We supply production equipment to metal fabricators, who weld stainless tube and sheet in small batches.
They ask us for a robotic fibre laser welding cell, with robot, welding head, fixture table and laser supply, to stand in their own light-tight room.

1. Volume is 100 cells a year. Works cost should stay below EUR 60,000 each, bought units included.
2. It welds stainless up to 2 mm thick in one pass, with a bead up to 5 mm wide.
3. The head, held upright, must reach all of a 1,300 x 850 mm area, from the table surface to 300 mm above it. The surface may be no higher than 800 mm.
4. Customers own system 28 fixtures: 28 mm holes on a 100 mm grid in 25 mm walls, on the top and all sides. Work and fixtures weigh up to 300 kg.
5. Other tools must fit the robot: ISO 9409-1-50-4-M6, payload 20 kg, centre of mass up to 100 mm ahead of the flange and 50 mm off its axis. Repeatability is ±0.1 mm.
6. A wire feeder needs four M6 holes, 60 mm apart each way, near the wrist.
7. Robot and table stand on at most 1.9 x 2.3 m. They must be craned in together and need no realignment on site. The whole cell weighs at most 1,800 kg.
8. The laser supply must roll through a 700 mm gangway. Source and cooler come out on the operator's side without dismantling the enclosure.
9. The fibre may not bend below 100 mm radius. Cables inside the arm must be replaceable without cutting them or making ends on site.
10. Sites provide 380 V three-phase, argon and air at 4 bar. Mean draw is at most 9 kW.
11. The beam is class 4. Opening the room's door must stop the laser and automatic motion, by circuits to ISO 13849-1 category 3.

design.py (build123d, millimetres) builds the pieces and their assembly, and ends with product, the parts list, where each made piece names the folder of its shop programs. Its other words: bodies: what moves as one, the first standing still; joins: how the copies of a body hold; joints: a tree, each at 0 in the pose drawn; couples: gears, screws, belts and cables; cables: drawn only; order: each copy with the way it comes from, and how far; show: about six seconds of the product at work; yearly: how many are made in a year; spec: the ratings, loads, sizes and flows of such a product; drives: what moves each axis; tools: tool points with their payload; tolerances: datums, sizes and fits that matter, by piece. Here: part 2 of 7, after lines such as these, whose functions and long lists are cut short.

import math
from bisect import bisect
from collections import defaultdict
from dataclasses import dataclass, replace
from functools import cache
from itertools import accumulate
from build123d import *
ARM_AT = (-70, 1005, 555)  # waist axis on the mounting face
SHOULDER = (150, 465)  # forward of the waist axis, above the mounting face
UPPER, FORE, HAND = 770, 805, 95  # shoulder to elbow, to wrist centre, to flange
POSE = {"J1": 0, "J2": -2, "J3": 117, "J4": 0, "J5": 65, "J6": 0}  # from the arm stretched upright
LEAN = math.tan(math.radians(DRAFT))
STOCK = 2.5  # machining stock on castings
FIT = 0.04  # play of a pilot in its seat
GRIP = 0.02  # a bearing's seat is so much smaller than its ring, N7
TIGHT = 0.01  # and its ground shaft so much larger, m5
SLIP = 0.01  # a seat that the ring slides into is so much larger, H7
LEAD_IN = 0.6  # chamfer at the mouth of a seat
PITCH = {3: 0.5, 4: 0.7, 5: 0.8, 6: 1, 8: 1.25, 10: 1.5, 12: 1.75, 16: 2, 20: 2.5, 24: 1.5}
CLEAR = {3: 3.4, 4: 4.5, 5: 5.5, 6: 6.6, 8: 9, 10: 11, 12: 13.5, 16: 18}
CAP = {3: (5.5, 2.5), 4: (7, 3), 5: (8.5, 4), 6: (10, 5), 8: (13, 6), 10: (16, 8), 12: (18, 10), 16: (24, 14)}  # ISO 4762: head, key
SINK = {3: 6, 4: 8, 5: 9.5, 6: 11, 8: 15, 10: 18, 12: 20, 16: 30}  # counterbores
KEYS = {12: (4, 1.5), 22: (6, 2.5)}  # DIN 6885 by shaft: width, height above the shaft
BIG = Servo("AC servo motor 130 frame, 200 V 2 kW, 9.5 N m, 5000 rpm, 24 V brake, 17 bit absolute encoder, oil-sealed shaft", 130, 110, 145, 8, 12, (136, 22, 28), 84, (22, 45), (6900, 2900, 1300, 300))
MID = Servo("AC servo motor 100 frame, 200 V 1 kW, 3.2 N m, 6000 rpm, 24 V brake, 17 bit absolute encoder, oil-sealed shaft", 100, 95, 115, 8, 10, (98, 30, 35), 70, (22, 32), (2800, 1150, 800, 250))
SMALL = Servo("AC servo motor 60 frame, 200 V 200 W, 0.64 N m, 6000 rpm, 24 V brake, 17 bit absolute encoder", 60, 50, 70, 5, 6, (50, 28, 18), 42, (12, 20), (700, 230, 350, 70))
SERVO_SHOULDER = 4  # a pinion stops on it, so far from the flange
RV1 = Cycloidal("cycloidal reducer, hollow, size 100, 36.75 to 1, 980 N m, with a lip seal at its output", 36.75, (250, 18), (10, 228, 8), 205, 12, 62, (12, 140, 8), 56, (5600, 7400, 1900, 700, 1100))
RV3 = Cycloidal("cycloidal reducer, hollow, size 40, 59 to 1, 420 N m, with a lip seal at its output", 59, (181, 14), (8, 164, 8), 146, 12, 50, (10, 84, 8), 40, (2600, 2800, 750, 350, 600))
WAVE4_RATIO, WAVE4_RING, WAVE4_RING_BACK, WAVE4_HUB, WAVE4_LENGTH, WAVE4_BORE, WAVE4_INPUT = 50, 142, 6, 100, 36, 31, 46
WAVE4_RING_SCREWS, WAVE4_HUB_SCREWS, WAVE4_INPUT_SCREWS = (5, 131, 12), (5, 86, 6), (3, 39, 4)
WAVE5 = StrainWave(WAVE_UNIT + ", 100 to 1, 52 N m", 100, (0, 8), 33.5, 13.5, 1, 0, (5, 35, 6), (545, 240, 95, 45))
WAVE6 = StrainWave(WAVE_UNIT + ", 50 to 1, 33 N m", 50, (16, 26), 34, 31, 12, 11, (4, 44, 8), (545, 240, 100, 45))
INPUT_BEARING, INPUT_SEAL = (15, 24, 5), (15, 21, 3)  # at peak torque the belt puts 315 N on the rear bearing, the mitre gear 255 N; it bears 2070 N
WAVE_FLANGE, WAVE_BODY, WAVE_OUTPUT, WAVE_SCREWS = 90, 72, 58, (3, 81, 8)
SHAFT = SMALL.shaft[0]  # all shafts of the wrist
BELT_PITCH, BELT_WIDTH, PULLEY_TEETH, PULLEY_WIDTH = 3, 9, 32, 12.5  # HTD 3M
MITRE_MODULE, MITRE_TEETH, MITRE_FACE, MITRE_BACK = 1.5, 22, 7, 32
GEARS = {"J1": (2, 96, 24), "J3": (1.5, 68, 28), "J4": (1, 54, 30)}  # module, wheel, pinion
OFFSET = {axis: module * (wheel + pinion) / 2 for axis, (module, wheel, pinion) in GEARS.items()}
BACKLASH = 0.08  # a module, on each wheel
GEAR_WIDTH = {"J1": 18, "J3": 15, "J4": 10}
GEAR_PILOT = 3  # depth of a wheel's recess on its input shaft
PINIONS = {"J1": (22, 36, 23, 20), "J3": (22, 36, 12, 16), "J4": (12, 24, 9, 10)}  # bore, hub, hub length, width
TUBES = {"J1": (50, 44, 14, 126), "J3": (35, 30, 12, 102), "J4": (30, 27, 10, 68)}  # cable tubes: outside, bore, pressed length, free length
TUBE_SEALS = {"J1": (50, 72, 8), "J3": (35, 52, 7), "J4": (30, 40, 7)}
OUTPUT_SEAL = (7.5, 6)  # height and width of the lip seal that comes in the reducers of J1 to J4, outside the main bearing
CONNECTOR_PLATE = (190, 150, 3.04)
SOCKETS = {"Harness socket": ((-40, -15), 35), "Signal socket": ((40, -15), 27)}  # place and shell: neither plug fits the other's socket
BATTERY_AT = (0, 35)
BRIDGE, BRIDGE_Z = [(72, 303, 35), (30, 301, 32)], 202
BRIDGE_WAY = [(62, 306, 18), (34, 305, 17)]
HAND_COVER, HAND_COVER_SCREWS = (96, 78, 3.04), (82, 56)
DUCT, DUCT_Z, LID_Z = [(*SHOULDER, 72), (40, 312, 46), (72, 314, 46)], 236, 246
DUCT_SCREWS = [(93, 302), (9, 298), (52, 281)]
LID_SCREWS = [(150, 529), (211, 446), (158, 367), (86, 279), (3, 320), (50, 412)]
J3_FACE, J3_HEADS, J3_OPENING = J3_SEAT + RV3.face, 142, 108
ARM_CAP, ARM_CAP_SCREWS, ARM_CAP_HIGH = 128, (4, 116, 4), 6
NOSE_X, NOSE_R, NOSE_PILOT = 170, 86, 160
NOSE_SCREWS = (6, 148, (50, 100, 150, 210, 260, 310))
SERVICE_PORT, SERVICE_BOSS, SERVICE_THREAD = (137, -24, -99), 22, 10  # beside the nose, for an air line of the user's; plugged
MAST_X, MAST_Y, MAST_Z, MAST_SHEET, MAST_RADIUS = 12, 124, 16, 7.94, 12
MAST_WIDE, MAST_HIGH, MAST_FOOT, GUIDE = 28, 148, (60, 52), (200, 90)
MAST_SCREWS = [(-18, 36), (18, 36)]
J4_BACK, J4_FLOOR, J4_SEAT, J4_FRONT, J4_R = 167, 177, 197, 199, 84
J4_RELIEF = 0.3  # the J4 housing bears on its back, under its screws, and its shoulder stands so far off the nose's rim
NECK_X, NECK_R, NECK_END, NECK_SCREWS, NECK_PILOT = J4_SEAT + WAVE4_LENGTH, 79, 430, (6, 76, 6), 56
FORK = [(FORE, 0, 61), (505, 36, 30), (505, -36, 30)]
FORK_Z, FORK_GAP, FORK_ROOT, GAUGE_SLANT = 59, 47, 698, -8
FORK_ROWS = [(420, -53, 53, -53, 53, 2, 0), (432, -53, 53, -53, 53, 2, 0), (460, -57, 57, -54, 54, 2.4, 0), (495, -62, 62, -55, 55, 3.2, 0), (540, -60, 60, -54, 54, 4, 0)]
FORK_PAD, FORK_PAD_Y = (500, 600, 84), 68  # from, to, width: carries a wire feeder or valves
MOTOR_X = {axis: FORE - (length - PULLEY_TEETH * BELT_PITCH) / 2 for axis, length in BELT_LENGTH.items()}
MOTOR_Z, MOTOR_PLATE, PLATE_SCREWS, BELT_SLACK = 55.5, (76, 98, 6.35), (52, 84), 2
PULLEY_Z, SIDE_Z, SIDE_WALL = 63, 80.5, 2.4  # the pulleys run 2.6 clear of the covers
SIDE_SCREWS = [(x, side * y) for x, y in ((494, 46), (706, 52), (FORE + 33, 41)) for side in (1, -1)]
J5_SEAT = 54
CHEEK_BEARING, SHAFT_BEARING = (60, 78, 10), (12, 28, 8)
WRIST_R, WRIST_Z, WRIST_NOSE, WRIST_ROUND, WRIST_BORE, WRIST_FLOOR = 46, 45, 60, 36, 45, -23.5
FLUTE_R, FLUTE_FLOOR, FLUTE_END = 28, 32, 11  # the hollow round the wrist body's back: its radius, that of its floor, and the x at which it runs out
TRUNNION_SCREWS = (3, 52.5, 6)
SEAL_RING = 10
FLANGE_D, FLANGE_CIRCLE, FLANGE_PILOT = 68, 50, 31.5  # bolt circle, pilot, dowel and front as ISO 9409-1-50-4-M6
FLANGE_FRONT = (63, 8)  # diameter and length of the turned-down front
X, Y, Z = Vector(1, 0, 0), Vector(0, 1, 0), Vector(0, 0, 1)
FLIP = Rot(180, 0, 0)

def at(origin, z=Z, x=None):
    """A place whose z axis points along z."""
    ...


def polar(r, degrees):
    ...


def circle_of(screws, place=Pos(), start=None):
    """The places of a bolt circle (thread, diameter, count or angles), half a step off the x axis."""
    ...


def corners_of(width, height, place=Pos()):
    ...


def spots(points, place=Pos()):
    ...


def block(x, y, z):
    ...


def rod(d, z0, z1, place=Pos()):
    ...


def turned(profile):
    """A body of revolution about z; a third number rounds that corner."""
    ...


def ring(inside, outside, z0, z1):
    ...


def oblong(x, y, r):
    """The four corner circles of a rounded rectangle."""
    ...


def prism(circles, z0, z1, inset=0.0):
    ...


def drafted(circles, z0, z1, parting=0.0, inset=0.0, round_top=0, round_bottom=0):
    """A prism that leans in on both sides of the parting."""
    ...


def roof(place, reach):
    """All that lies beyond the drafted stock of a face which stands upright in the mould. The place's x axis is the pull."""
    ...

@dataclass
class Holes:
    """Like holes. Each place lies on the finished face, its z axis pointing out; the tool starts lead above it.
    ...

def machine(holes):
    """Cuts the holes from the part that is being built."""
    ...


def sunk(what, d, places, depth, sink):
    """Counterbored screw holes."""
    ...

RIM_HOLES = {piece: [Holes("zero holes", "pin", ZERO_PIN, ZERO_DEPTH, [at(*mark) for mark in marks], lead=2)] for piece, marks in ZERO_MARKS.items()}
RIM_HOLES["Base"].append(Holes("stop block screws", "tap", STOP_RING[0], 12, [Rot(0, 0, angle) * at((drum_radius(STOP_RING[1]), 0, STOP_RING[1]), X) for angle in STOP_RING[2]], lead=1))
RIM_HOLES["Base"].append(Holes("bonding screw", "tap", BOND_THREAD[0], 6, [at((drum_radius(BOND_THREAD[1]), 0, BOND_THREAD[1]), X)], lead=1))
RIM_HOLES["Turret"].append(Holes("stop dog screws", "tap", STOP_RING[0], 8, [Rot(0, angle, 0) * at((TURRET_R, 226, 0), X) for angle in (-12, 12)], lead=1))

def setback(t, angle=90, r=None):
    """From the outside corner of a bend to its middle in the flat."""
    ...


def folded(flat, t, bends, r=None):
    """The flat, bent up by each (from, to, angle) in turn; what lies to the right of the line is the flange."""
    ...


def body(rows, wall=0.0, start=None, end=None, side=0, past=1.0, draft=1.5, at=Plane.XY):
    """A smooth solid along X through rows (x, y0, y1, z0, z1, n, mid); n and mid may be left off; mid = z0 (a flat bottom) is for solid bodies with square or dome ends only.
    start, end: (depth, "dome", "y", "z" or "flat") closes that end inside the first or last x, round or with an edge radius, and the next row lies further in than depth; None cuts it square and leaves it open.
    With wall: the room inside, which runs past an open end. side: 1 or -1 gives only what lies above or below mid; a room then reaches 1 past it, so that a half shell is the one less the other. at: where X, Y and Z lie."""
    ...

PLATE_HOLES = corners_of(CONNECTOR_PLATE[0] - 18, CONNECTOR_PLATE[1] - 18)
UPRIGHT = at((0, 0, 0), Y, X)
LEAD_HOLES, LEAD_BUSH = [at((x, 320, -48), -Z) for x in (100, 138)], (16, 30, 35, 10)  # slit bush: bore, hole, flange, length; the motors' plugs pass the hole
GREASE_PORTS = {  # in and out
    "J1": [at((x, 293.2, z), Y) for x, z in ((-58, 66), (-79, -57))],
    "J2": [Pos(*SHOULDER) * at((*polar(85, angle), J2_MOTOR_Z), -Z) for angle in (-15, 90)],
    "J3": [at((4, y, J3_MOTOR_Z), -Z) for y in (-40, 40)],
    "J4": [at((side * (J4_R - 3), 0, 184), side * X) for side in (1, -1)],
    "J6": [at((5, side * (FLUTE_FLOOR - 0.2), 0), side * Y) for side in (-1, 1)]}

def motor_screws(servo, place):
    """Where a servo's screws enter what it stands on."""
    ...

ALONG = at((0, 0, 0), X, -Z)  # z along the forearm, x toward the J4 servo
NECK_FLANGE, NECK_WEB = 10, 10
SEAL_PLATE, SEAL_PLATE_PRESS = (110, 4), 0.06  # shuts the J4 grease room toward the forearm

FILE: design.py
NECK = [(WAVE4_RING / 2 + FIT / 2, NECK_X), (WAVE4_RING / 2 + FIT / 2, J4_FRONT + 2.5), (WAVE4_RING / 2 + 1, J4_FRONT + 1.5), (NECK_R, J4_FRONT + 1.5), (NECK_R, NECK_X + NECK_FLANGE - 2),
        (NECK_R - 2, NECK_X + NECK_FLANGE), (60, NECK_X + NECK_FLANGE), (59, NECK_X + 14), (55, 330), (53, NECK_END), (NECK_PILOT / 2 - FIT / 2, NECK_END), (NECK_PILOT / 2 - FIT / 2, NECK_END + 3.5),
        (NECK_PILOT / 2 - 0.5, NECK_END + 4), (22, NECK_END + 4), (22, NECK_END - NECK_WEB), (46, NECK_END - NECK_WEB), (48, 330), (52, NECK_X + SEAL_PLATE[1]),
        (SEAL_PLATE[0] / 2, NECK_X + SEAL_PLATE[1]), (SEAL_PLATE[0] / 2, NECK_X + 0.5), (SEAL_PLATE[0] / 2 + 0.5, NECK_X)]
NECK_HOLES = [Holes("reducer screws", "drill", CLEAR[5], NECK_FLANGE, circle_of(WAVE4_RING_SCREWS, Pos(0, 0, NECK_X + NECK_FLANGE))),
              Holes("fork screws", "drill", CLEAR[6], NECK_WEB, circle_of(NECK_SCREWS, Pos(0, 0, NECK_END))),
              Holes("jacking threads", "tap through", 5, NECK_FLANGE, circle_of((5, WAVE4_RING_SCREWS[1], (60, 90, 240, 270)), Pos(0, 0, NECK_X + NECK_FLANGE)))]


def make_neck():
    with BuildPart() as neck:
        add(turned(NECK))
        machine(NECK_HOLES + RIM_HOLES["Neck"])
    return neck.part


def seal_plate_profile():
    (bore, seat, wide), thick, r = TUBE_SEALS["J4"], SEAL_PLATE[1], (SEAL_PLATE[0] + SEAL_PLATE_PRESS) / 2
    return [(seat / 2 + LEAD_IN, 0), (r, 0), (r, thick - 0.5), (r - 0.5, thick), (seat / 2 + 4, thick), (seat / 2 + 4, wide + 3), (bore / 2 + 1, wide + 3), (bore / 2 + 1, wide + 1), (seat / 2, wide + 1), (seat / 2, LEAD_IN)]


def make_j4_seal_plate():
    with BuildPart() as disc:
        add(turned(seal_plate_profile()))
    return disc.part


SIDES = {"J5": FLIP, "J6": Pos()}  # z points out of the side on which that axis has its belt
PAD_HOLES = corners_of(60, 60, at(((FORK_PAD[0] + FORK_PAD[1]) / 2, FORK_PAD_Y, 0), Y))
GAUGE_SCREW = Pos(FORE, 0) * Rot(0, 0, GAUGE_SLANT) * at((FORK[0][2] - 3, 0, -(FORK_Z + FORK_GAP) / 2), X)  # in the cheek's nose: keeps the thread for the mastering gauge clean
FORK_HOLES = [
    Holes("neck pilot", "seat", NECK_PILOT, 6, [at((NECK_END, 0, 0), -X)], cored=44),
    Holes("neck screws", "tap", 6, 12, circle_of(NECK_SCREWS, ALONG * Pos(0, 0, NECK_END) * FLIP)),
    Holes("J5 flange recess", "seat", WAVE_FLANGE + 1, FORK_Z - J5_SEAT, [FLIP * Pos(FORE, 0, FORK_Z)], cored=62),
    Holes("J5 reducer pilot", "seat", WAVE_BODY + FIT, J5_SEAT - FORK_GAP + 0.5, [FLIP * Pos(FORE, 0, J5_SEAT)], cored=62, bored=True),
    Holes("J5 reducer screws", "tap through", 3, J5_SEAT - FORK_GAP, circle_of(WAVE_SCREWS, FLIP * Pos(FORE, 0, J5_SEAT), 0)),
    Holes("bearing seat", "seat", CHEEK_BEARING[1] - GRIP, CHEEK_BEARING[2], [Pos(FORE, 0, FORK_Z)], cored=62, bored=True),
    Holes("bearing shoulder", "seat", CHEEK_BEARING[1] - 5, 2.5, [Pos(FORE, 0, FORK_Z - CHEEK_BEARING[2])], cored=62, plain=True),
    Holes("motor plate screws", "tap through", 4, MOTOR_Z - 44, [p for axis, side in SIDES.items() for p in corners_of(*PLATE_SCREWS, side * Pos(MOTOR_X[axis], 0, MOTOR_Z))]),
    Holes("cover screws", "tap", 4, 8, [p for side in SIDES.values() for p in spots(SIDE_SCREWS, side * Pos(0, 0, FORK_Z))]),
    Holes("pad's pilot", "spot", 20, 2, [at((sum(FORK_PAD[:2]) / 2, FORK_PAD_Y, 0), Y)]),
    Holes("pad holes", "tap", 6, 8, PAD_HOLES)]
GAUGE_HOLES = [Holes("seat of the gauge screw", "spot", 9, 0, [GAUGE_SCREW], lead=3), Holes("gauge screw", "tap", 4, 7, [GAUGE_SCREW])]


def plate_pocket(axis):
    half = MOTOR_PLATE[0] / 2 + BELT_SLACK + 2
    return oblong((MOTOR_X[axis] - half, MOTOR_X[axis] + half), (-MOTOR_PLATE[1] / 2 - 2, MOTOR_PLATE[1] / 2 + 2), 8)


@cache
def fork_form():
    pad = drafted(oblong(FORK_PAD[:2], (40, FORK_PAD_Y + STOCK), 6), -FORK_PAD[2] / 2, FORK_PAD[2] / 2, round_top=3, round_bottom=3)
    with BuildPart() as form:
        add(drafted(FORK, -FORK_Z - STOCK, FORK_Z + STOCK))
        add(body(FORK_ROWS))
        add(pad)
        add(roof(at((NECK_END, 0, 0), -X, Z), 53), mode=Mode.SUBTRACT)
    return form.part


@cache
def fork_core():
    with BuildPart() as core:
        add(drafted(oblong((500, FORK_ROOT - 10), (-52, 52), 14), -44, 44, round_top=4, round_bottom=4))
        add(ALONG * turned([(0, 390), (23, 390), (23, 452), (42, 452, 6), (43.5, 520), (0, 520)]))
        for axis, side in SIDES.items():
            add(side * drafted(oblong((MOTOR_X[axis] - 36, MOTOR_X[axis] + 36), (-35, 35), 8), 30, FORK_Z + 25))
    return core.part


@cache
def gap_core():
    with BuildPart() as core:
        add(UPRIGHT * prism(oblong((FORK_ROOT, FORE + 200), (-FORK_GAP, FORK_GAP), 36), -100, 100))
        add(drafted(oblong((600, FORE + 90), (-90, 90), 20), -60, 60), mode=Mode.INTERSECT)
        add(Pos(FORE, 0) * turned([(0, -85), (31, -85), (33, 0), (31, 85), (0, 85)]))
    return core.part


def make_fork():
    form, cores = fork_form(), [fork_core(), gap_core()]
    with BuildPart() as fork:
        add(form)
        add(cores, mode=Mode.SUBTRACT)
        add(block((NECK_END, 900), (-100, FORK_PAD_Y), (-FORK_Z, FORK_Z)), mode=Mode.INTERSECT)
        add([side * prism(plate_pocket(axis), MOTOR_Z, FORK_Z + 1) for axis, side in SIDES.items()], mode=Mode.SUBTRACT)
        machine(FORK_HOLES + GAUGE_HOLES + RIM_HOLES["Fork"])
    return fork.part


PRINTED_HOLE = 4.8  # for M4, ISO 273 coarse, as a long print shrinks unevenly


def shell_cover(outline, high, wall, edge, screws, seat, inset=0.0):
    """A printed tray that stands on its rim on z = 0, with sunk M4 screws in posts."""
    skin, room = prism(outline, 0, high, inset), prism(outline, -1, high - wall, inset + wall)
    skin = skin.fillet(edge, skin.faces().sort_by(Axis.Z)[-1].edges())
    room = room.fillet(edge - wall, room.faces().sort_by(Axis.Z)[-1].edges())
    places = spots(screws)
    with BuildPart() as cover:
        add(skin)
        add(room.cut(*[rod(12, -2, high, place) for place in places]), mode=Mode.SUBTRACT)
        add([rod(8, seat, high, place) for place in places] + [rod(PRINTED_HOLE, 0, seat, place) for place in places], mode=Mode.SUBTRACT)
    return cover.part


SIDE_SEAT, LID_SEAT = 10, 4


def make_side_cover():
    return shell_cover(FORK, SIDE_Z - FORK_Z, SIDE_WALL, 11, SIDE_SCREWS, SIDE_SEAT, inset=FORK_Z * LEAN + 0.5)


def make_duct_lid():
    return shell_cover(DUCT, LID_Z - DUCT_Z, 3, 7, LID_SCREWS, LID_SEAT)


DUCT_FLOOR, INSERT = 5, (4, 8)


def make_cable_duct():
    high, posts = DUCT_Z - BRIDGE_Z, spots(LID_SCREWS)
    with BuildPart() as duct:
        add(prism(DUCT, 0, high))
        add(prism(DUCT, DUCT_FLOOR, high, 4).cut(*[rod(13, 0, high, place) for place in posts]), mode=Mode.SUBTRACT)
        add([prism(BRIDGE_WAY, 0, DUCT_FLOOR), rod(96, 0, DUCT_FLOOR, Pos(*SHOULDER))], mode=Mode.SUBTRACT)  # the harness comes in and leaves
        add([rod(CLEAR[6], 0, DUCT_FLOOR, place) for place in spots(DUCT_SCREWS)], mode=Mode.SUBTRACT)
        add([rod(INSERT[0] + 1, high - INSERT[1] - 2, high, place) for place in posts], mode=Mode.SUBTRACT)
    return duct.part


def make_arm_cap():
    r, places = ARM_CAP / 2, circle_of(ARM_CAP_SCREWS)
    with BuildPart() as cap:
        add(turned([(J3_OPENING / 2 - 3, 0), (r, 0), (r, ARM_CAP_HIGH - 1, 2.5), (r - 16, ARM_CAP_HIGH + 1, 40), (0, ARM_CAP_HIGH + 1), (0, ARM_CAP_HIGH - 2), (J3_OPENING / 2 - 6, ARM_CAP_HIGH - 2)]))
        add([rod(8, 3, 10, place) for place in places] + [rod(CLEAR[4], 0, 3, place) for place in places], mode=Mode.SUBTRACT)
    return cap.part


# ---------------------------------------------------------------- wrist: x along the flange's axis, z along the bend's
J5_FACE = WAVE5.length - J5_SEAT - WAVE5.flange[1]
J6_BACK = WRIST_NOSE - WAVE6.flange[0]
WRIST_EDGE = 4
WRIST_HOLES = [
    Holes("trunnion pilot", "seat", WRIST_BORE, WRIST_Z - WRIST_FLOOR, [Pos(0, 0, WRIST_Z)], bored=True),
    Holes("trunnion screws", "tap", 3, 7, circle_of(TRUNNION_SCREWS, Pos(0, 0, WRIST_Z))),
    Holes("J5 reducer room", "seat", WAVE_BODY + 3, WRIST_Z + J5_FACE - 2, [FLIP * Pos(0, 0, WRIST_Z)]),
    Holes("J5 output pilot", "seat", WAVE_OUTPUT + FIT, 2, [FLIP * Pos(0, 0, 2 - J5_FACE)], bored=True),
    Holes("J5 output screws", "drill", CLEAR[5], WRIST_FLOOR - J5_FACE, circle_of(WAVE5.output_screws, FLIP * Pos(0, 0, -J5_FACE))),
    Holes("J6 reducer pilot", "seat", WAVE_BODY + FIT, WAVE6.flange[0] + 1, [ALONG * Pos(0, 0, WRIST_NOSE)], bored=True),
    Holes("mitre gear room", "seat", 39, J6_BACK - 11, [ALONG * Pos(0, 0, J6_BACK - 1)], plain=True),
    Holes("J6 reducer screws", "tap", 3, 7, circle_of(WAVE_SCREWS, ALONG * Pos(0, 0, WRIST_NOSE))),
    Holes("seats of the grease ports", "spot", 12, 0, GREASE_PORTS["J6"], lead=2),
    Holes("grease ports", "tap through", 6, FLUTE_FLOOR - 18, GREASE_PORTS["J6"])]


def wrist_outline():
    with BuildSketch() as outline:
        Circle(WRIST_R)
        Rectangle(WRIST_NOSE, 2 * WRIST_R, align=(Align.MIN, Align.CENTER))
    return outline.sketch


def wrist_flute():
    middle = FLUTE_FLOOR + FLUTE_R
    with BuildPart() as flute:
        with BuildSketch(Plane.YZ):
            with Locations((middle, 0)):
                Circle(FLUTE_R)
        revolve(axis=Axis.Z, revolution_arc=180)
        for side in (1, -1):
            end = at((0, side * middle, 0), X, side * Y)
            add([rod(2 * FLUTE_R, 0, FLUTE_END, end), end * Pos(0, 0, FLUTE_END) * Solid.make_sphere(FLUTE_R, angle1=0)])
    return flute.part


def make_wrist_body():
    outline, flute = wrist_outline(), wrist_flute()
    with BuildPart() as wrist:
        extrude(outline, amount=WRIST_Z, both=True)
        chamfer([e for e in wrist.edges() if abs(abs(e.center().Z) - WRIST_Z) < 0.01 and e.center().X < WRIST_NOSE - 1], WRIST_EDGE)
        add(ALONG * ring(WAVE_FLANGE - 0.4, 160, WRIST_ROUND, WRIST_NOSE), mode=Mode.SUBTRACT)  # the round nose
        add(flute, mode=Mode.SUBTRACT)
        machine(WRIST_HOLES + RIM_HOLES["Wrist body"])
    return wrist.part


BASE = Pos(*ARM_AT) * Rot(0, 0, -90)
TURRET = BASE * Rot(0, 0, POSE["J1"]) * Rot(90, 0, 0)
LOWER = TURRET * Pos(*SHOULDER) * Rot(0, 0, 90 - POSE["J2"])
ELBOW = LOWER * Pos(UPPER, 0) * Rot(0, 0, -POSE["J3"])
FOREARM = ELBOW * Rot(POSE["J4"], 0, 0)
WRIST = FOREARM * Pos(FORE, 0) * Rot(0, 0, -POSE["J5"])
HEAD = WRIST * Rot(POSE["J6"], 0, 0) * at((HAND, 0, 0), -X, -Z)


# ================================================================ drives
def keyed(d, z0, z1, key=None, play=0.0):
    """A shaft along z, with its key on +x from key[0] to key[1]; with play, the bore that takes it."""
    width, high = KEYS[d]
    shaft = rod(d + play, z0, z1)
    return shaft.fuse(block((0, d / 2 + high + 10 * play), (-(width + play) / 2, (width + play) / 2), key or (z0, z1))).solid()


# ---------------------------------------------------------------- servo motors
def servo_section(m, shrink=0):
    """The square frame, with its corners relieved for the screws."""
    notch = m.circle / math.sqrt(8) - CAP[m.screw][0] / 2 - 1
    with BuildSketch() as outline:
        Rectangle(m.frame - shrink, m.frame - shrink)
        with GridLocations(2 * notch + m.frame / 2, 2 * notch + m.frame / 2, 2, 2):
            RectangleRounded(m.frame / 2, m.frame / 2, CAP[m.screw][0] / 2, mode=Mode.SUBTRACT)
    return outline.sketch


def plug_end(m):
    """Where the lead leaves the power plug."""
    return Pos(m.frame / 2 + 14, 0, -m.lengths[0] - m.frame / 5)


J3_PLUG, PLUG_THREAD = (21, 45), (17, 1, 8)  # diameter and length; thread, pitch and length of its socket
J3_SOCKET = plug_end(MID) * Pos(0, 0, J3_PLUG[1])


def make_j3_power_plug():
    (d, long), (thread, _, deep) = J3_PLUG, PLUG_THREAD
    return turned([(0, -long), (d / 2 - 3, -long), (d / 2 - 1, 6 - long), (d / 2 - 1, -16), (d / 2, -15), (d / 2, 0, 1), (thread / 2, 0), (thread / 2, -deep - 1), (0, -deep - 1)])


def make_servo_stator(m):
    section_, long = servo_section(m), m.lengths[0]
    with BuildPart() as stator:
        add(prism(oblong((-m.frame / 2, m.frame / 2), (-m.frame / 2, m.frame / 2), m.frame / 10), -m.flange, 0))
        extrude(section_, amount=-long)
        add(turned([(0, 0), (m.spigot / 2, 0), (m.spigot / 2, 2.2), (m.spigot / 2 - 0.8, 3), (0, 3)]))  # spigot with its lead-in
        if m is BIG:  # angled socket, with the lead's straight plug on it
            add(rod(26, 0, 14, at((m.frame / 2 - 1, 0, 22 - long), X)))
            add(rod(24, 0, 60, plug_end(m)))
        if m is MID:  # angled socket
            add([J3_SOCKET * prism(oblong((-18, 11), (-11, 11), 4), 0, 24), rod(PLUG_THREAD[0], -PLUG_THREAD[2], 0, J3_SOCKET)])
        add([rod(m.frame / 2 + 1, -long, -m.flange - 4), rod(m.shaft[0] + 4.1, -long, 3)], mode=Mode.SUBTRACT)
        add([rod(CLEAR[m.screw], -m.flange, 0, place) for place in circle_of((m.screw, m.circle, 4))], mode=Mode.SUBTRACT)
    return stator.part


def make_servo_rotor(m):
    (stator, brake, _), (d, length) = m.lengths, m.shaft
    with BuildPart() as rotor:
        add(keyed(d, -stator - brake - 8, length, (6, length - 1)))
        add(rod(d + 4, -m.flange - 5, SERVO_SHOULDER))
        add(rod(m.frame / 2, 3 - stator, -m.flange - 4.2))  # magnets
        add(rod(0.66 * m.frame, -stator - 9, -stator - 5))  # brake disc
        add(rod(m.cap - 12, -stator - brake - 8, -stator - brake - 6))  # code disc
        if m is BIG:
            add(rod(6, length - 16, length), mode=Mode.SUBTRACT)  # tapped centre, DIN 332 D
    return rotor.part


def make_servo_brake(m):
    section_, (stator, brake, _) = servo_section(m, m.frame / 12), m.lengths
    with BuildPart() as housing:
        extrude(Pos(0, 0, -stator) * section_, amount=-brake)
        add([rod(0.66 * m.frame + 1, -stator - 9.2, -stator - 4.8), rod(m.shaft[0] + 0.1, -stator - brake, -stator)], mode=Mode.SUBTRACT)
    return housing.part


def make_servo_encoder(m):
    top, end = -sum(m.lengths[:2]), -sum(m.lengths)
    with BuildPart() as cap:
        add(turned([(0, end), (m.cap / 2 - 2, end, 5), (m.cap / 2, top), (m.cap / 2 - 4, top), (m.cap / 2 - 4, top - 12), (0, top - 12)]))
        add(block((m.cap / 2 - 3.5, m.cap / 2 + 8), (-9, 9), (end + 3, top - 2)))  # keyed socket
    return cap.part


# ---------------------------------------------------------------- cycloidal reducers
RACE, OVERHANG, COLLAR = 12, 6, 3  # width of a main bearing; of the input behind the back; height of its collar


def disc_zone(g):
    return -g.back + RACE + 3, g.face - 26


def make_cycloidal_case(g):
    body_, bore, land, front, (low, high) = g.body / 2, g.carrier / 2 + 10, g.carrier / 2 + OUTPUT_SEAL[0], g.face - 6, disc_zone(g)
    with BuildPart() as case:
        add(turned([(bore, -g.back), (body_ - 0.8, -g.back), (body_, 0.8 - g.back), (body_, 0), (g.flange[0] / 2, 0), (g.flange[0] / 2, g.flange[1]), (body_, g.flange[1]), (body_, front),
                    (land, front), (land, high + RACE + 2), (bore, high + RACE + 2), (bore, high + 2), (bore - 3, high + 2), (bore - 3, low - 2), (bore, low - 2)]))
        add([rod(CLEAR[g.case_screws[0]], 0, g.flange[1], place) for place in circle_of(g.case_screws)], mode=Mode.SUBTRACT)
    return case.part


def posts(g):
    """The carrier's posts, which pass through the discs."""
    inner = g.hub / 2 + 0.5
    return (g.carrier / 2 - inner) / 2, circle_of((0, g.carrier / 2 + inner, 6))


def make_cycloidal_carrier(g):
    r, inner, (low, high), (post, places) = g.carrier / 2, g.hub / 2 + 0.5, disc_zone(g), posts(g)
    inner, recess = (inner, inner + COLLAR) if g.bore else (18.5, 18.5)
    with BuildPart() as carrier:
        add(turned([(inner, -g.back), (r, -g.back), (r, low), (inner, low)]))
        add(turned([(recess, high), (r, high), (r, g.face - 0.6), (r - 0.6, g.face), (g.bore / 2, g.face), (g.bore / 2, g.face - 22), (recess, g.face - 22)]))
        add([rod(post, low, high, place) for place in places])
        add([rod(g.carrier_screws[0], g.face - 20, g.face, place) for place in circle_of(g.carrier_screws)], mode=Mode.SUBTRACT)
    return carrier.part


def disc_width(g):
    return (disc_zone(g)[1] - disc_zone(g)[0] - 2) / 2


def make_cycloidal_disc(g):  # without its lobes
    post, places = posts(g)
    with BuildPart() as disc:
        add(ring((g.hub if g.bore else 36) + 0.4, g.carrier + 13.6, 0, disc_width(g)))
        add([rod(post + 0.1, 0, disc_width(g), place) for place in places], mode=Mode.SUBTRACT)
    return disc.part


def make_cycloidal_bearing(g):
    return ring(g.carrier + 0.06, g.carrier + 20, 0, RACE)


def wheel_screws(g):
    return 5, g.bore + 14, 6


def make_cycloidal_input(g):
    with BuildPart() as shaft:
        if g.bore:
            add([ring(g.bore, g.hub, -g.back - OVERHANG, g.face - 22.2), ring(g.bore, g.hub + 2 * COLLAR, disc_zone(g)[1], g.face - 22.2)])
            add([rod(5, -g.back - OVERHANG, -g.back + 4, place) for place in circle_of(wheel_screws(g))], mode=Mode.SUBTRACT)
        else:
            add(rod(36, -g.back - 14, g.face - 22.2))
            add([keyed(BIG.shaft[0], -g.back - 14, -8, play=0.02), rod(4, 0, 20, at((0, 0, -g.back - 7), Y))], mode=Mode.SUBTRACT)
    return shaft.part


# ---------------------------------------------------------------- strain wave units
def input_bearings(u):
    """Where the rear and the front one begin."""
    return INPUT_SEAL[2] + 0.5 - u.boss, u.length - 11

def make_wave_spline(u):
    r, (f0, f1), race = WAVE_BODY / 2, u.flange, u.length - 13
    rear = [(r - 0.5, 0), (r, 0.5), (r, f0)] if f0 else []
    nose = 34 if f0 else r
    seat, low, land = INPUT_BEARING[1] / 2, input_bearings(u)[0], INPUT_SEAL[1] / 2
    with BuildPart() as spline:
        add(turned([(seat, 0), *rear, (WAVE_FLANGE / 2, f0), (WAVE_FLANGE / 2, f1), (nose, f1), (nose, u.length - 3), (WAVE_OUTPUT / 2 + 0.3, u.length - 3),
                    (WAVE_OUTPUT / 2 + 0.3, race + 8), (33, race + 8), (33, race), (25.4, race), (25.4, 4), (seat, 4)]))
        add(turned([(land, -u.boss), (seat + 3, -u.boss), (seat + 3, max(low + INPUT_BEARING[2], 1)), (seat, max(low + INPUT_BEARING[2], 1)), (seat, low), (land, low)]))  # holds seal and bearing
        add([rod(CLEAR[3], f0, f1, place) for place in circle_of(WAVE_SCREWS, start=None if f0 else 0)], mode=Mode.SUBTRACT)
    return spline.part


def make_wave_flexspline(u):
    r, race, front = WAVE_OUTPUT / 2, u.length - 13, input_bearings(u)[1]
    with BuildPart() as cup:
        add(turned([(24.4, 4.5), (25.2, 4.5), (25.2, race + 0.3), (r, race + 0.3), (r, u.length - 0.5), (r - 0.5, u.length), (0, u.length), (0, race + 2), (24.4, race + 2)]))
        add([rod(INPUT_BEARING[1], front, front + INPUT_BEARING[2]), rod(INPUT_SEAL[1], front, front + INPUT_BEARING[2] + 1)], mode=Mode.SUBTRACT)
        add([rod(u.output_screws[0], u.length - 9, u.length, place) for place in circle_of(u.output_screws)], mode=Mode.SUBTRACT)
    return cup.part


def make_wave_generator(u):
    (rear, front), (journal, outside, wide) = input_bearings(u), INPUT_BEARING
    dish = outside / 2 + 3.5
    with BuildPart() as generator:
        add(keyed(SHAFT, -u.tail, 12, (1 - u.tail, min(18 - u.tail, -2))))
        add([rod(journal, -u.shoulder, front + wide), rod(journal + 2.5, rear + wide, front)])  # the collar lies between the inner rings
        add(turned([(0, 9.5), (dish, 9.5), (dish, 4.2), (24.3, 4.2), (24.3, 11), (20, 13), (0, 13)]))
    return generator.part


def make_input_seal():
    bore, outside, wide = INPUT_SEAL
    r, out = bore / 2, outside / 2
    return turned([(r + 0.6, 0), (out, 0), (out, wide), (out - 1, wide), (out - 1, 1), (r + 1.3, 1), (r + 0.7, wide - 0.3), (r, wide - 0.6), (r + 0.6, 1)])


def make_wave_bearing():
    return ring(WAVE_OUTPUT + 0.06, 66, 0, 8)


def make_j4_reducer_hub():
    with BuildPart() as hub:
        add(turned([(WAVE4_INPUT / 2 + 0.05, 0), (WAVE4_HUB / 2 - 0.5, 0), (WAVE4_HUB / 2, 0.5), (WAVE4_HUB / 2, WAVE4_LENGTH - 6), (37.2, WAVE4_LENGTH - 6), (37.2, 5), (WAVE4_INPUT / 2 + 0.05, 5)]))
        add([rod(CLEAR[5], 0, 20, place) for place in circle_of(WAVE4_HUB_SCREWS)] + [rod(SINK[5], 20, 40, place) for place in circle_of(WAVE4_HUB_SCREWS)], mode=Mode.SUBTRACT)
    return hub.part


def make_j4_reducer_flexspline():
    r, land, long = WAVE4_RING / 2, WAVE4_HUB / 2 + OUTPUT_SEAL[0], WAVE4_LENGTH
    with BuildPart() as hat:
        add(turned([(land, WAVE4_RING_BACK), (r, WAVE4_RING_BACK), (r, long - 0.5), (r - 0.5, long), (36.2, long), (36.2, 5.5), (37, 5.5), (37, long - 2), (50.3, long - 2), (50.3, 26), (60, 26), (60, 12), (land, 12)]))
        add([rod(5, long - 12, long, place) for place in circle_of(WAVE4_RING_SCREWS)] + [rod(10, long - 3, long, place) for place in circle_of(WAVE4_HUB_SCREWS)], mode=Mode.SUBTRACT)
    return hat.part


def make_j4_reducer_bearing():
    return ring(WAVE4_HUB + 0.06, 120, 12, 26)


WAVE4_TAIL = 10


def make_j4_wave_generator():
    with BuildPart() as generator:
        add([ring(WAVE4_BORE, WAVE4_INPUT, -WAVE4_TAIL, WAVE4_LENGTH - 4), ring(WAVE4_BORE, 72.2, 5.2, 16)])
        add([rod(3, -WAVE4_TAIL, -2, place) for place in circle_of(WAVE4_INPUT_SCREWS)], mode=Mode.SUBTRACT)
    return generator.part


# ---------------------------------------------------------------- spur gears
def half_tooth(module, teeth, r):
    """Half the angle that an involute tooth takes at radius r."""
    involute = lambda a: math.tan(a) - a
    base = module * teeth / 2 * math.cos(math.radians(20))
    return (math.pi / 2 - BACKLASH) / teeth + involute(math.radians(20)) - involute(math.acos(min(base / r, 1)))


def toothed(module, teeth, z0, z1):
    root, tip = module * (teeth / 2 - 1.25), module * (teeth / 2 + 1)
    start = max(root, module * teeth / 2 * math.cos(math.radians(20)))
    on = lambda k, side, r: Vector(*polar(r, 360 * k / teeth + side * math.degrees(half_tooth(module, teeth, r))), z0)
    edges = []
    for k in range(teeth):
        edges += [Edge.make_three_point_arc(*(on(k, side, r) for r in (start, (start + tip) / 2, tip))) for side in (-1, 1)]
        edges += [Edge.make_line(on(k, -1, tip), on(k, 1, tip)), Edge.make_line(on(k, 1, root), on(k + 1, -1, root))]
        edges += [Edge.make_line(on(k, side, root), on(k, side, start)) for side in (-1, 1) if start > root]
    return Solid.extrude(Face(Wire.combine(edges)[0]), (0, 0, z1 - z0))


WHEELS = {"J1": (RV1.bore, RV1.hub, wheel_screws(RV1)), "J3": (RV3.bore, RV3.hub, wheel_screws(RV3)), "J4": (WAVE4_BORE, WAVE4_INPUT, WAVE4_INPUT_SCREWS)}  # bore, pilot, screws


def wheel_blank(axis):
    (module, teeth, _), width, (bore, pilot, _) = GEARS[axis], GEAR_WIDTH[axis], WHEELS[axis]
    tip, seat = module * (teeth / 2 + 1), (pilot + FIT) / 2
    return [(seat + 0.4, 0), (tip, 0), (tip, width), (bore / 2, width), (bore / 2, GEAR_PILOT), (seat, GEAR_PILOT), (seat, 0.4)]


def wheel_holes(axis):
    screws, width = WHEELS[axis][2], GEAR_WIDTH[axis]
    return sunk("wheel screws", screws[0], circle_of(screws, Pos(0, 0, width)), width - GEAR_PILOT, screws[0])


def wheel(axis):
    module, teeth, _ = GEARS[axis]
    with BuildPart() as gear:
        add(toothed(module, teeth, 0, GEAR_WIDTH[axis]))
        add(turned([(r + (r > module * teeth / 2), z) for r, z in wheel_blank(axis)]), mode=Mode.INTERSECT)
        machine(wheel_holes(axis))
    return gear.part


def pinion_blank(axis):
    (module, _, teeth), (bore, hub, long, width) = GEARS[axis], PINIONS[axis]
    tip, r = module * (teeth / 2 + 1), bore / 2 + 0.01
    return [(r + 0.5, 0), (hub / 2 - 0.5, 0), (hub / 2, 0.5), (hub / 2, long), (tip, long), (tip, long + width), (r, long + width), (r, 0.5)]


def pinion_holes(axis):
    bore, hub, long, _ = PINIONS[axis]
    return [Holes("set screw", "tap through", 4, (hub - bore) / 2 + 1, [at((0, hub / 2, long / 2), Y)])]


def pinion(axis):
    (module, _, teeth), (bore, hub, long, width) = GEARS[axis], PINIONS[axis]
    with BuildPart() as gear:
        add(toothed(module, teeth, long, long + width))
        add(turned([(0, 0), (hub / 2 - 0.5, 0), (hub / 2, 0.5), (hub / 2, long), (0, long)]))
        add([keyed(bore, 0, long + width, play=0.02), Solid.make_cone(bore / 2 + 0.51, bore / 2 + 0.01, 0.5)], mode=Mode.SUBTRACT)
        machine(pinion_holes(axis))
    return gear.part


def make_j1_centre_gear():
    return wheel("J1")


def make_j3_centre_gear():
    return wheel("J3")


def make_j4_gear():
    return wheel("J4")


def make_j1_pinion():
    return pinion("J1")


def make_j3_pinion():
    return pinion("J3")


def make_j4_pinion():
    return pinion("J4")


TUBE_PRESS, TUBE_COLLAR = 0.05, 2.5


def tube_mouth(axis, end):
    """The bell mouth at the free (1) or the pressed end (-1), from the face inward: the harness bends over no edge."""
    outside, bore, pressed, free = TUBES[axis]
    flare, face = (outside - bore) / 2 - 0.9, free if end > 0 else -pressed
    return [(bore / 2 + round(flare * wide, 2), face - end * round(flare * deep, 2)) for wide, deep in ((1, 0), (0.6, 0.4), (0.25, 1.2), (0, 3))]


def tube_profile(axis):
    outside, bore, pressed, free = TUBES[axis]
    r, tight = outside / 2, (outside + TUBE_PRESS) / 2
    return [(r - 0.4, -pressed), (tight, 1.5 - pressed), (tight, 0), (r + 2, 0), (r + 2, TUBE_COLLAR), (r, TUBE_COLLAR), (r, free - 2), (r - 0.5, free), *tube_mouth(axis, 1), *tube_mouth(axis, -1)[::-1]]


def make_j1_cable_tube():
    with BuildPart() as tube:
        add(turned(tube_profile("J1")))
    return tube.part


def make_j3_cable_tube():
    with BuildPart() as tube:
        add(turned(tube_profile("J3")))
    return tube.part


def make_j4_cable_tube():
    with BuildPart() as tube:
        add(turned(tube_profile("J4")))
    return tube.part


def make_lead_bush():
    bore, hole, flange, length = LEAD_BUSH
    r = hole / 2 + 0.8  # its wall is squeezed by a tenth
    return turned([(bore / 2, -length), (r, -length, 1), (r, 0), (flange / 2, 0), (flange / 2, 4, 1.5), (bore / 2, 4, 1.5)])


def make_shaft_seal(bore, outside, width):
    r, out = bore / 2, outside / 2
    return turned([(r + 1, 0), (out, 0), (out, width), (out - 2, width), (out - 2, 2), (r + 2.5, 2), (r + 2.5, width - 1), (r, width - 2.5), (r + 1, 2)])


def make_output_seal(bore):
    return make_shaft_seal(bore, bore + 2 * OUTPUT_SEAL[0], OUTPUT_SEAL[1])


# ---------------------------------------------------------------- J4 housing
J4_MOTOR = Pos(OFFSET["J4"], 0, J4_BACK)
J4_HOUSING = [(TUBES["J4"][0] / 2, J4_BACK), (NOSE_PILOT / 2 - 0.5, J4_BACK), (NOSE_PILOT / 2, J4_BACK + 0.5), (NOSE_PILOT / 2, NOSE_X + J4_RELIEF), (J4_R, NOSE_X + J4_RELIEF), (J4_R, J4_FRONT - 4), (J4_R - 4, J4_FRONT),
              ((WAVE4_HUB + FIT) / 2 + 0.5, J4_FRONT), ((WAVE4_HUB + FIT) / 2, J4_FRONT - 0.5), ((WAVE4_HUB + FIT) / 2, J4_SEAT), (33, J4_SEAT), (33, J4_FLOOR), (TUBES["J4"][0] / 2, J4_FLOOR)]
J4_SINK = 7
J4_HOUSING_HOLES = [
    Holes("motor pilot", "seat", SMALL.spigot + FIT, 3.5, [J4_MOTOR * FLIP]),
    Holes("pinion room", "seat", 35, 25, [J4_MOTOR * FLIP], plain=True),
    *(Holes("motor screws", kind, 5, J4_FLOOR - J4_BACK, [p for p in motor_screws(SMALL, J4_MOTOR) if (p.position.X - OFFSET["J4"]) * side > 0]) for kind, side in (("tap", 1), ("tap through", -1))),
    Holes("reducer screws", "tap", 5, 12, circle_of(WAVE4_HUB_SCREWS, Pos(0, 0, J4_SEAT))),
    Holes("seats of the grease ports", "spot", 13, 0, GREASE_PORTS["J4"], lead=4),
    *sunk("housing screws", 6, circle_of(NOSE_SCREWS, Pos(0, 0, J4_FRONT)), J4_FRONT - J4_BACK, J4_SINK)]
J4_GREASE_WAYS = [*(Holes("grease way", "pin", 5, long, [port]) for port, long in zip(GREASE_PORTS["J4"], (23, 48.4))), Holes("grease ports", "tap", 6, 8, GREASE_PORTS["J4"])]  # in at the pinion, out behind the wheel


def make_j4_housing():
    with BuildPart() as housing:
        add(turned(J4_HOUSING))
        machine(J4_HOUSING_HOLES + J4_GREASE_WAYS + RIM_HOLES["J4 housing"])
    return housing.part


# ---------------------------------------------------------------- belts, mitre gears and the wrist's turned pieces
PULLEY_R = PULLEY_TEETH * BELT_PITCH / math.tau
BELT_LAND, BELT_BACK, BELT_TOOTH = 0.38, 0.8, 1.15
SET_SCREW = (4, 6)


def make_pulley():
    rim, step = PULLEY_R - BELT_LAND - 0.03, 360 / PULLEY_TEETH
    outline = [polar(r, (k + 0.5) * step + math.degrees(u / rim)) for k in range(PULLEY_TEETH) for u, r in ((-1.1, rim), (-0.65, rim - 1.3), (0.65, rim - 1.3), (1.1, rim))]
    with BuildPart() as pulley:
        with BuildSketch():
            Polygon(*outline, align=None)
        extrude(amount=PULLEY_WIDTH)
        add([rod(34, 0.5, 1.5), rod(34, PULLEY_WIDTH - 1, PULLEY_WIDTH)])
        add(ring(16, 40, 0, 0.5), mode=Mode.SUBTRACT)
        add([keyed(SHAFT, 0, PULLEY_WIDTH, play=0.02), rod(4, 0, 20, at((0, 0, PULLEY_WIDTH / 2), Y))], mode=Mode.SUBTRACT)
    return pulley.part


def make_belt(length):
    span, half = (length - PULLEY_TEETH * BELT_PITCH) / 2, length / 2

    def on(s, h):
        flip, s = s >= half, s % half
        x, y = (s - span / 2, PULLEY_R + h) if s < span else (span / 2 + (PULLEY_R + h) * math.sin((s - span) / PULLEY_R), (PULLEY_R + h) * math.cos((s - span) / PULLEY_R))
        return (-x, -y) if flip else (x, y)

    teeth = [on((k + 0.5) * BELT_PITCH + u, -BELT_LAND - h) for k in range(length // BELT_PITCH) for u, h in ((-0.9, 0), (-0.5, BELT_TOOTH), (0.5, BELT_TOOTH), (0.9, 0))]
    with BuildPart() as band:
        with BuildSketch():
            SlotCenterToCenter(span, 2 * (PULLEY_R + BELT_BACK))
            Polygon(*teeth[::-1], align=None, mode=Mode.SUBTRACT)
        extrude(amount=BELT_WIDTH / 2, both=True)
    return band.part


MITRE_SCREW = 25


def make_mitre_gear():
    """The cone's apex is the origin."""
    cone, m = MITRE_MODULE * MITRE_TEETH / math.sqrt(2), MITRE_MODULE
    toe, virtual = 1 - MITRE_FACE / cone, MITRE_TEETH * math.sqrt(2)
    on = lambda h, f=1: (f * (cone + h) / math.sqrt(2), f * (cone - h) / math.sqrt(2))
    flank = [(h, (cone + h) * half_tooth(m, virtual, cone + h) - 0.03) for h in (-1.4 * m, -0.6 * m, 0, 0.5 * m, m)]
    tooth = Solid.make_loft([Wire.make_polygon([(on(h, f)[0], side * w * f, on(h, f)[1]) for side in (1, -1) for h, w in flank[::side]]) for f in (1, toe)], ruled=True)
    root = -1.25 * m
    with BuildPart() as gear:
        add(turned([(0, on(-2 * m, toe)[1]), on(-2 * m, toe), on(root, toe * 0.99), on(root, 1.01), (12, 21.5), (12, MITRE_BACK - 1), (8, MITRE_BACK - 1), (8, MITRE_BACK), (0, MITRE_BACK)]))
        with PolarLocations(0, MITRE_TEETH):
            add(tooth)
        add([keyed(SHAFT, 0, MITRE_BACK, play=0.02), rod(4, 0, 20, at((0, 0, MITRE_SCREW), Y))], mode=Mode.SUBTRACT)
    return gear.part


SHAFT_ENDS = (14, PULLEY_Z + PULLEY_WIDTH)
SHAFT_KEYS = [(20, 10), (PULLEY_Z + 1, 10)]  # start, length
JOURNAL, SHAFT_COLLAR = SHAFT + TIGHT, 16  # both bearings are pressed on against the collar
BEARING_Z = (MITRE_BACK, PULLEY_Z - SHAFT_BEARING[2])
COLLAR_Z = (BEARING_Z[0] + SHAFT_BEARING[2], BEARING_Z[1])
SHAFT_PROFILE = [(0, SHAFT_ENDS[0]), (SHAFT / 2 - 0.5, SHAFT_ENDS[0]), (JOURNAL / 2, SHAFT_ENDS[0] + 0.5), (JOURNAL / 2, COLLAR_Z[0]), (SHAFT_COLLAR / 2, COLLAR_Z[0]), (SHAFT_COLLAR / 2, COLLAR_Z[1]),
                 (JOURNAL / 2, COLLAR_Z[1]), (JOURNAL / 2, SHAFT_ENDS[1] - 0.5), (SHAFT / 2 - 0.5, SHAFT_ENDS[1]), (0, SHAFT_ENDS[1])]
KEYWAY = 2.5
KEY_PLACES = [at((SHAFT / 2 - KEYWAY, 0, start + length / 2), X, Z) for start, length in SHAFT_KEYS]


def make_key():
    with BuildPart() as key:
        with BuildSketch():
            SlotOverall(SHAFT_KEYS[0][1], KEYS[SHAFT][0])
        extrude(amount=KEYS[SHAFT][0])
    return key.part


def make_cross_shaft():
    key = make_key()
    with BuildPart() as shaft:
        add(turned(SHAFT_PROFILE))
        add([place * key for place in KEY_PLACES], mode=Mode.SUBTRACT)
    return shaft.part


TRUNNION_END = PULLEY_Z - 0.5
SHAFT_SEAT, CHEEK_SEAT = (SHAFT_BEARING[1] + SLIP) / 2, (CHEEK_BEARING[0] + TIGHT) / 2
TRUNNION = [(14.5, MITRE_BACK), (WRIST_BORE / 2 - 0.6, MITRE_BACK), ((WRIST_BORE - FIT) / 2, MITRE_BACK + 0.6), ((WRIST_BORE - FIT) / 2, WRIST_Z), (CHEEK_BEARING[0] / 2 - 0.6, WRIST_Z),
            (CHEEK_SEAT, WRIST_Z + 1), (CHEEK_SEAT, FORK_Z), (32.5, FORK_Z), (32.5, TRUNNION_END), (14.5, TRUNNION_END), (SHAFT_SEAT, TRUNNION_END - 0.5), (SHAFT_SEAT, BEARING_Z[1]),
            (12, BEARING_Z[1]), (12, BEARING_Z[0] + SHAFT_BEARING[2]), (SHAFT_SEAT, BEARING_Z[0] + SHAFT_BEARING[2]), (SHAFT_SEAT, MITRE_BACK + 0.5)]
TRUNNION_SINK = 3.5
TRUNNION_HOLES = sunk("trunnion screws", 3, circle_of(TRUNNION_SCREWS, Pos(0, 0, TRUNNION_END)), TRUNNION_END - WRIST_Z, TRUNNION_SINK)


def make_trunnion():
    with BuildPart() as trunnion:
        add(turned(TRUNNION))
        machine(TRUNNION_HOLES)
    return trunnion.part


def make_bearing_ring(size, outer):
    bore, outside, width = size
    step = 0.32 * (outside - bore)
    return ring(bore + step + 0.1, outside, 0, width) - ring(bore, outside - step, -1, 0.4) - ring(bore, outside - step, width - 0.4, width + 1) if outer else ring(bore, bore + step, 0, width)


RING_X = WRIST_NOSE + WAVE6.flange[1] - WAVE6.flange[0]
RING_PROFILE = [(FLANGE_D / 2 + 0.3, 0), (WAVE_FLANGE / 2, 0), (WAVE_FLANGE / 2, SEAL_RING - 0.6), (WAVE_FLANGE / 2 - 0.6, SEAL_RING), (FLANGE_D / 2 + 0.3, SEAL_RING)]
RING_SINK = 3.5
RING_HOLES = sunk("reducer screws", 3, circle_of(WAVE_SCREWS, Pos(0, 0, SEAL_RING)), SEAL_RING, RING_SINK)


def make_seal_ring():
    with BuildPart() as cap:
        add(turned(RING_PROFILE))
        machine(RING_HOLES + RIM_HOLES["Seal ring"])
    return cap.part


J6_FACE = J6_BACK + WAVE6.length
FLANGE_PROFILE = [(0, J6_FACE), ((WAVE_OUTPUT + FIT) / 2, J6_FACE), ((WAVE_OUTPUT + FIT) / 2, J6_FACE - 1.6), (WAVE_OUTPUT / 2 + 0.4, J6_FACE - 2), (FLANGE_D / 2, J6_FACE - 2), (FLANGE_D / 2, HAND - FLANGE_FRONT[1]), (FLANGE_FRONT[0] / 2, HAND - FLANGE_FRONT[1]), (FLANGE_FRONT[0] / 2, HAND - 1),
                  (FLANGE_FRONT[0] / 2 - 1, HAND), (FLANGE_PILOT / 2 + 0.5, HAND), (FLANGE_PILOT / 2, HAND - 0.5), (FLANGE_PILOT / 2, HAND - 6), (0, HAND - 6)]
TOOL_SCREWS, FLANGE_SINK = (6, FLANGE_CIRCLE, 4), 8
FLANGE_HOLES = [*sunk("output screws", 4, circle_of(WAVE6.output_screws, Pos(0, 0, HAND)), HAND - J6_FACE, FLANGE_SINK),
                Holes("tool screws", "tap", 6, 11, circle_of(TOOL_SCREWS, Pos(0, 0, HAND))), Holes("tool dowel", "ream", 6, 10, [Pos(FLANGE_CIRCLE / 2, 0, HAND)])]


def make_tool_flange():
    with BuildPart() as flange:
        add(turned(FLANGE_PROFILE))
        machine(FLANGE_HOLES + RIM_HOLES["Tool flange"])
    return flange.part


MOTOR_PLATE_HOLES = [Holes("motor screws", "tap through", 5, MOTOR_PLATE[2], circle_of((5, SMALL.circle, 4), Pos(0, 0, MOTOR_PLATE[2])))]


def motor_plate_flat():
    with BuildSketch() as flat:
        RectangleRounded(*MOTOR_PLATE[:2], 6)
        Circle(SMALL.spigot / 2 + 0.1, mode=Mode.SUBTRACT)
        with GridLocations(*PLATE_SCREWS, 2, 2):
            SlotCenterToCenter(2 * BELT_SLACK, 4.8, mode=Mode.SUBTRACT)  # the belt is tightened in these
    return flat.sketch


def plate(flat, t, holes=()):
    with BuildPart() as part:
        extrude(flat, amount=t, dir=(0, 0, 1))
        if holes:
            machine(holes)
    return part.part


def broken_plate(flat, t, size, holes=(), below=True):
    """A plate whose outline is chamfered above, and below too unless it lies on another."""
    with BuildPart() as part:
        extrude(flat, amount=t, dir=(0, 0, 1))
        under, *_, upper = part.edges().group_by(Axis.Z)
        chamfer([*upper, *under] if below else upper, size)
        if holes:
            machine(holes)
    return part.part


def make_motor_plate():
    return plate(motor_plate_flat(), MOTOR_PLATE[2], MOTOR_PLATE_HOLES)


SOCKET_PLACES = spots([place for place, _ in SOCKETS.values()], Pos(0, 0, CONNECTOR_PLATE[2]))


def socket_screws(shell):
    return spots([(side * (shell + 1) / 2, side * (shell + 1) / 2) for side in (-1, 1)])


CONNECTOR_HOLES = [Holes("socket screws", "tap through", 3, CONNECTOR_PLATE[2], [place * p for place, (_, shell) in zip(SOCKET_PLACES, SOCKETS.values()) for p in socket_screws(shell)])]


def connector_flat():
    with BuildSketch() as flat:
        RectangleRounded(*CONNECTOR_PLATE[:2], 8)
        with Locations(*PLATE_HOLES):
            Circle(CLEAR[5] / 2, mode=Mode.SUBTRACT)
        for place, shell in SOCKETS.values():
            with Locations(place):
                Circle((shell + 1) / 2, mode=Mode.SUBTRACT)
        with Locations(*spots([(-30, 0), (30, 0)], Pos(*BATTERY_AT))):
            Circle(CLEAR[4] / 2, mode=Mode.SUBTRACT)
    return flat.sketch


def make_connector_plate():
    return plate(connector_flat(), CONNECTOR_PLATE[2], CONNECTOR_HOLES)


def make_socket(name):
    shell = SOCKETS[name][1]
    r = shell / 2
    with BuildPart() as socket:
        add(prism(oblong((-r - 5.5, r + 5.5), (-r - 5.5, r + 5.5), 4), 0, 3))
        add(turned([(0, -22), (r, -22), (r, 10), (r + 2.5, 10), (r + 2.5, 28), (r - 1.5, 30), (r - 1.5, 52), (11, 58), (0, 58)]))  # with the plug on it
        add([rod(CLEAR[3], 0, 3, place) for place in socket_screws(shell)], mode=Mode.SUBTRACT)
    return socket.part


CLAMP_FOOT, CLAMP_RING, CLAMP_BORE, CLAMP_CLIPS = 6, at((-22, 0, 42), X), 22, [(-26, 0), (26, 0)]
CLAMP_WALL, CLAMP_TIE = 3, (1.3, 5.5, 10.3)  # the tie's thickness, from, to
WRIST_PLUG = (19, -46, 30)  # diameter, from, to: a half passes the 27 bore of the J4 tube beside the other 6 lead


def make_harness_clamp():
    """The screw is on z. The harness is laid along x into an open saddle; a spring clip on each side holds a plug."""
    x, high, plug_, outside = CLAMP_RING.position.X, CLAMP_RING.position.Z, WRIST_PLUG[0], CLAMP_BORE + 2 * CLAMP_WALL
    clips, reach = spots(CLAMP_CLIPS, CLAMP_RING), CLAMP_CLIPS[1][0]
    with BuildPart() as clamp:
        add([rod(12, 0, CLAMP_FOOT), block((x - 3, 0), (-5, 5), (3, CLAMP_FOOT)), block((x - 3, x + 3), (-5, 5), (3, high)), rod(outside, -4, CLAMP_TIE[2] + 1.5, CLAMP_RING)])
        split(bisect_by=Plane.XY.offset(high), keep=Keep.BOTTOM)
        add([block((x - 3, x + 3), (-reach, reach), (high - 8, high - 1)), *[rod(plug_ + 3, -4, 4, place) for place in clips]])
        add([rod(CLEAR[8], 0, CLAMP_FOOT), rod(CLAMP_BORE, -4, CLAMP_TIE[2] + 2, CLAMP_RING), *[rod(plug_, -4, 4, place) for place in clips]], mode=Mode.SUBTRACT)
        add([place * block((-0.4 * plug_, 0.4 * plug_), (0, plug_), (-4, 4)) for place in clips], mode=Mode.SUBTRACT)
    return clamp.part


def make_harness_tie():
    """Round the saddle and over the harness."""
    thick, z0, z1 = CLAMP_TIE
    r = CLAMP_BORE / 2 + CLAMP_WALL
    with BuildPart() as tie:
        with BuildSketch(Plane.XY.offset(z0)):
            for more, mode in ((thick, Mode.ADD), (0, Mode.SUBTRACT)):
                with BuildLine():
                    ThreePointArc((-r - more, 0), (0, -r - more), (r + more, 0))
                    ThreePointArc((r + more, 0), (0, CLAMP_BORE / 2 + more), (-r - more, 0))
                make_face(mode=mode)
            with Locations((0, CLAMP_BORE / 2 + 2.5)):
                Rectangle(7, 4.5)  # its lock
        extrude(amount=z1 - z0)
    return tie.part


def make_wrist_plug():
    d, z0, z1 = WRIST_PLUG
    seam = (z0 + z1) / 2
    return turned([(0, z0), (d / 2 - 1, z0), (d / 2, z0 + 2), (d / 2, seam - 1), (d / 2 - 0.6, seam), (d / 2, seam + 1), (d / 2, z1 - 2), (d / 2 - 1, z1), (0, z1)])


def tapped_box(x, y, z, r, d, places, depth):
    """The outside of a bought unit with tapped holes."""
    with BuildPart() as unit:
        add(prism(oblong(x, y, r), *z))
        add([rod(d, -depth, 0, place) for place in places], mode=Mode.SUBTRACT)
    return unit.part


BATTERY_HOLES = spots([(-30, 0), (30, 0)])


def make_encoder_battery():
    return tapped_box((-38, 38), (-15, 15), (-24, 0), 4, 4, BATTERY_HOLES, 8)


def make_grease_nipple():  # DIN 71412 A
    return turned([(0, -5.5), (3, -5.5), (3, 0), (2.4, 3), (2.4, 6), (3.25, 7.5, 0.6), (2, 10.5), (0, 10.5)]) + hexagon(7, 0, 3)


def make_service_plug():
    r = SERVICE_THREAD / 2
    return turned([(0, -10), (r, -10), (r, 0), (7.5, 0), (7.5, 4, 1), (0, 4)]) - hexagon(5, 0.5, 4)


def make_grease_plug():
    return turned([(0, -6), (3, -6), (3, 0), (5, 0), (5, 3), (0, 3)]) - hexagon(3, 0.5, 3)


def make_buffer(size, seat, holes):
    long, wide, high = size
    with BuildPart() as buffer:
        add(prism(oblong((-long / 2, long / 2), (-wide / 2, wide / 2), 3), 0, high))
        add([rod(d, z0, z1, place) for place in spots(holes) for d, z0, z1 in ((CLEAR[5], 0, seat), (10, seat, high))], mode=Mode.SUBTRACT)
    return buffer.part


def hand_cover_flat():
    with BuildSketch() as flat:
        RectangleRounded(*HAND_COVER[:2], 6)
        with GridLocations(*HAND_COVER_SCREWS, 2, 2):
            Circle(CLEAR[5] / 2, mode=Mode.SUBTRACT)
    return flat.sketch


def make_hand_hole_cover():
    return plate(hand_cover_flat(), HAND_COVER[2])


# ---------------------------------------------------------------- cable mast
BUNDLE, CLIP_REACH = 32, 28
MAST_TOP = MAST_HIGH + GUIDE[1]
MAST_SHOULDER = 42  # the full width lies across the brake's die
GUIDE_CLIPS = [(x, MAST_TOP - 16 - CLIP_REACH) for x in (-88, 72)]
MAST_BEND = setback(MAST_SHEET, r=MAST_RADIUS)
MAST_BENDS = [((-MAST_FOOT[0] / 2, MAST_BEND), (MAST_FOOT[0] / 2, MAST_BEND), 90)]
MAST_HOLES = [Holes("clip screws", "tap through", 5, MAST_SHEET, spots(GUIDE_CLIPS, Pos(0, 0, MAST_SHEET))),
              Holes("foot screws", "drill", CLEAR[6], MAST_SHEET, [at((-x, 0, z), -Y) for x, z in MAST_SCREWS])]


def mast_flat():
    toe = 2 * MAST_BEND - MAST_FOOT[1]
    with BuildSketch() as flat:
        Polygon((-MAST_FOOT[0] / 2, toe), (MAST_FOOT[0] / 2, toe), (MAST_FOOT[0] / 2, MAST_SHOULDER), (MAST_WIDE / 2, MAST_SHOULDER + 6), (MAST_WIDE / 2, MAST_HIGH), (-8 + GUIDE[0] / 2, MAST_HIGH), (-8 + GUIDE[0] / 2, MAST_TOP),
                (-8 - GUIDE[0] / 2, MAST_TOP), (-8 - GUIDE[0] / 2, MAST_HIGH), (-MAST_WIDE / 2, MAST_HIGH), (-MAST_WIDE / 2, MAST_SHOULDER + 6), (-MAST_FOOT[0] / 2, MAST_SHOULDER), align=None)
        fillet(flat.vertices().filter_by_position(Axis.Y, MAST_HIGH, MAST_TOP), 4)
    return flat.sketch


def make_cable_mast():
    flat = mast_flat()
    with BuildPart() as mast:
        add(folded(flat, MAST_SHEET, MAST_BENDS, MAST_RADIUS))
        machine(MAST_HOLES)
    return mast.part


def make_bundle_clip():
    """The screw is on z, the bundle runs along x."""
    r = BUNDLE / 2
    with BuildPart() as clip:
        add([rod(2 * r + 6, -8, 8, at((0, CLIP_REACH, r + 6), X)), block((-8, 8), (-8, 10), (0, 3)), block((-8, 8), (7, 14), (2, 16))])
        add([rod(2 * r, -9, 9, at((0, CLIP_REACH, r + 6), X)), rod(CLEAR[5], 0, 3)], mode=Mode.SUBTRACT)
    return clip.part


# ---------------------------------------------------------------- screws and other standard parts
def hexagon(flats, z0, z1):
    return Solid.extrude(Face(Wire.make_polygon([(*polar(flats / math.sqrt(3), 60 * k), z0) for k in range(6)])), (0, 0, z1 - z0))


def shank(d, length):
    return [(0, -length), (d / 2 - 0.4 * PITCH[d], -length), (d / 2, 0.4 * PITCH[d] - length), (d / 2, 0)]


def make_cap_screw(d, length):
    head, key = CAP[d]
    return turned([*shank(d, length), (head / 2, 0), (head / 2, 0.9 * d), (head / 2 - 0.1 * d, d), (0, d)]) - hexagon(key, 0.45 * d, d)
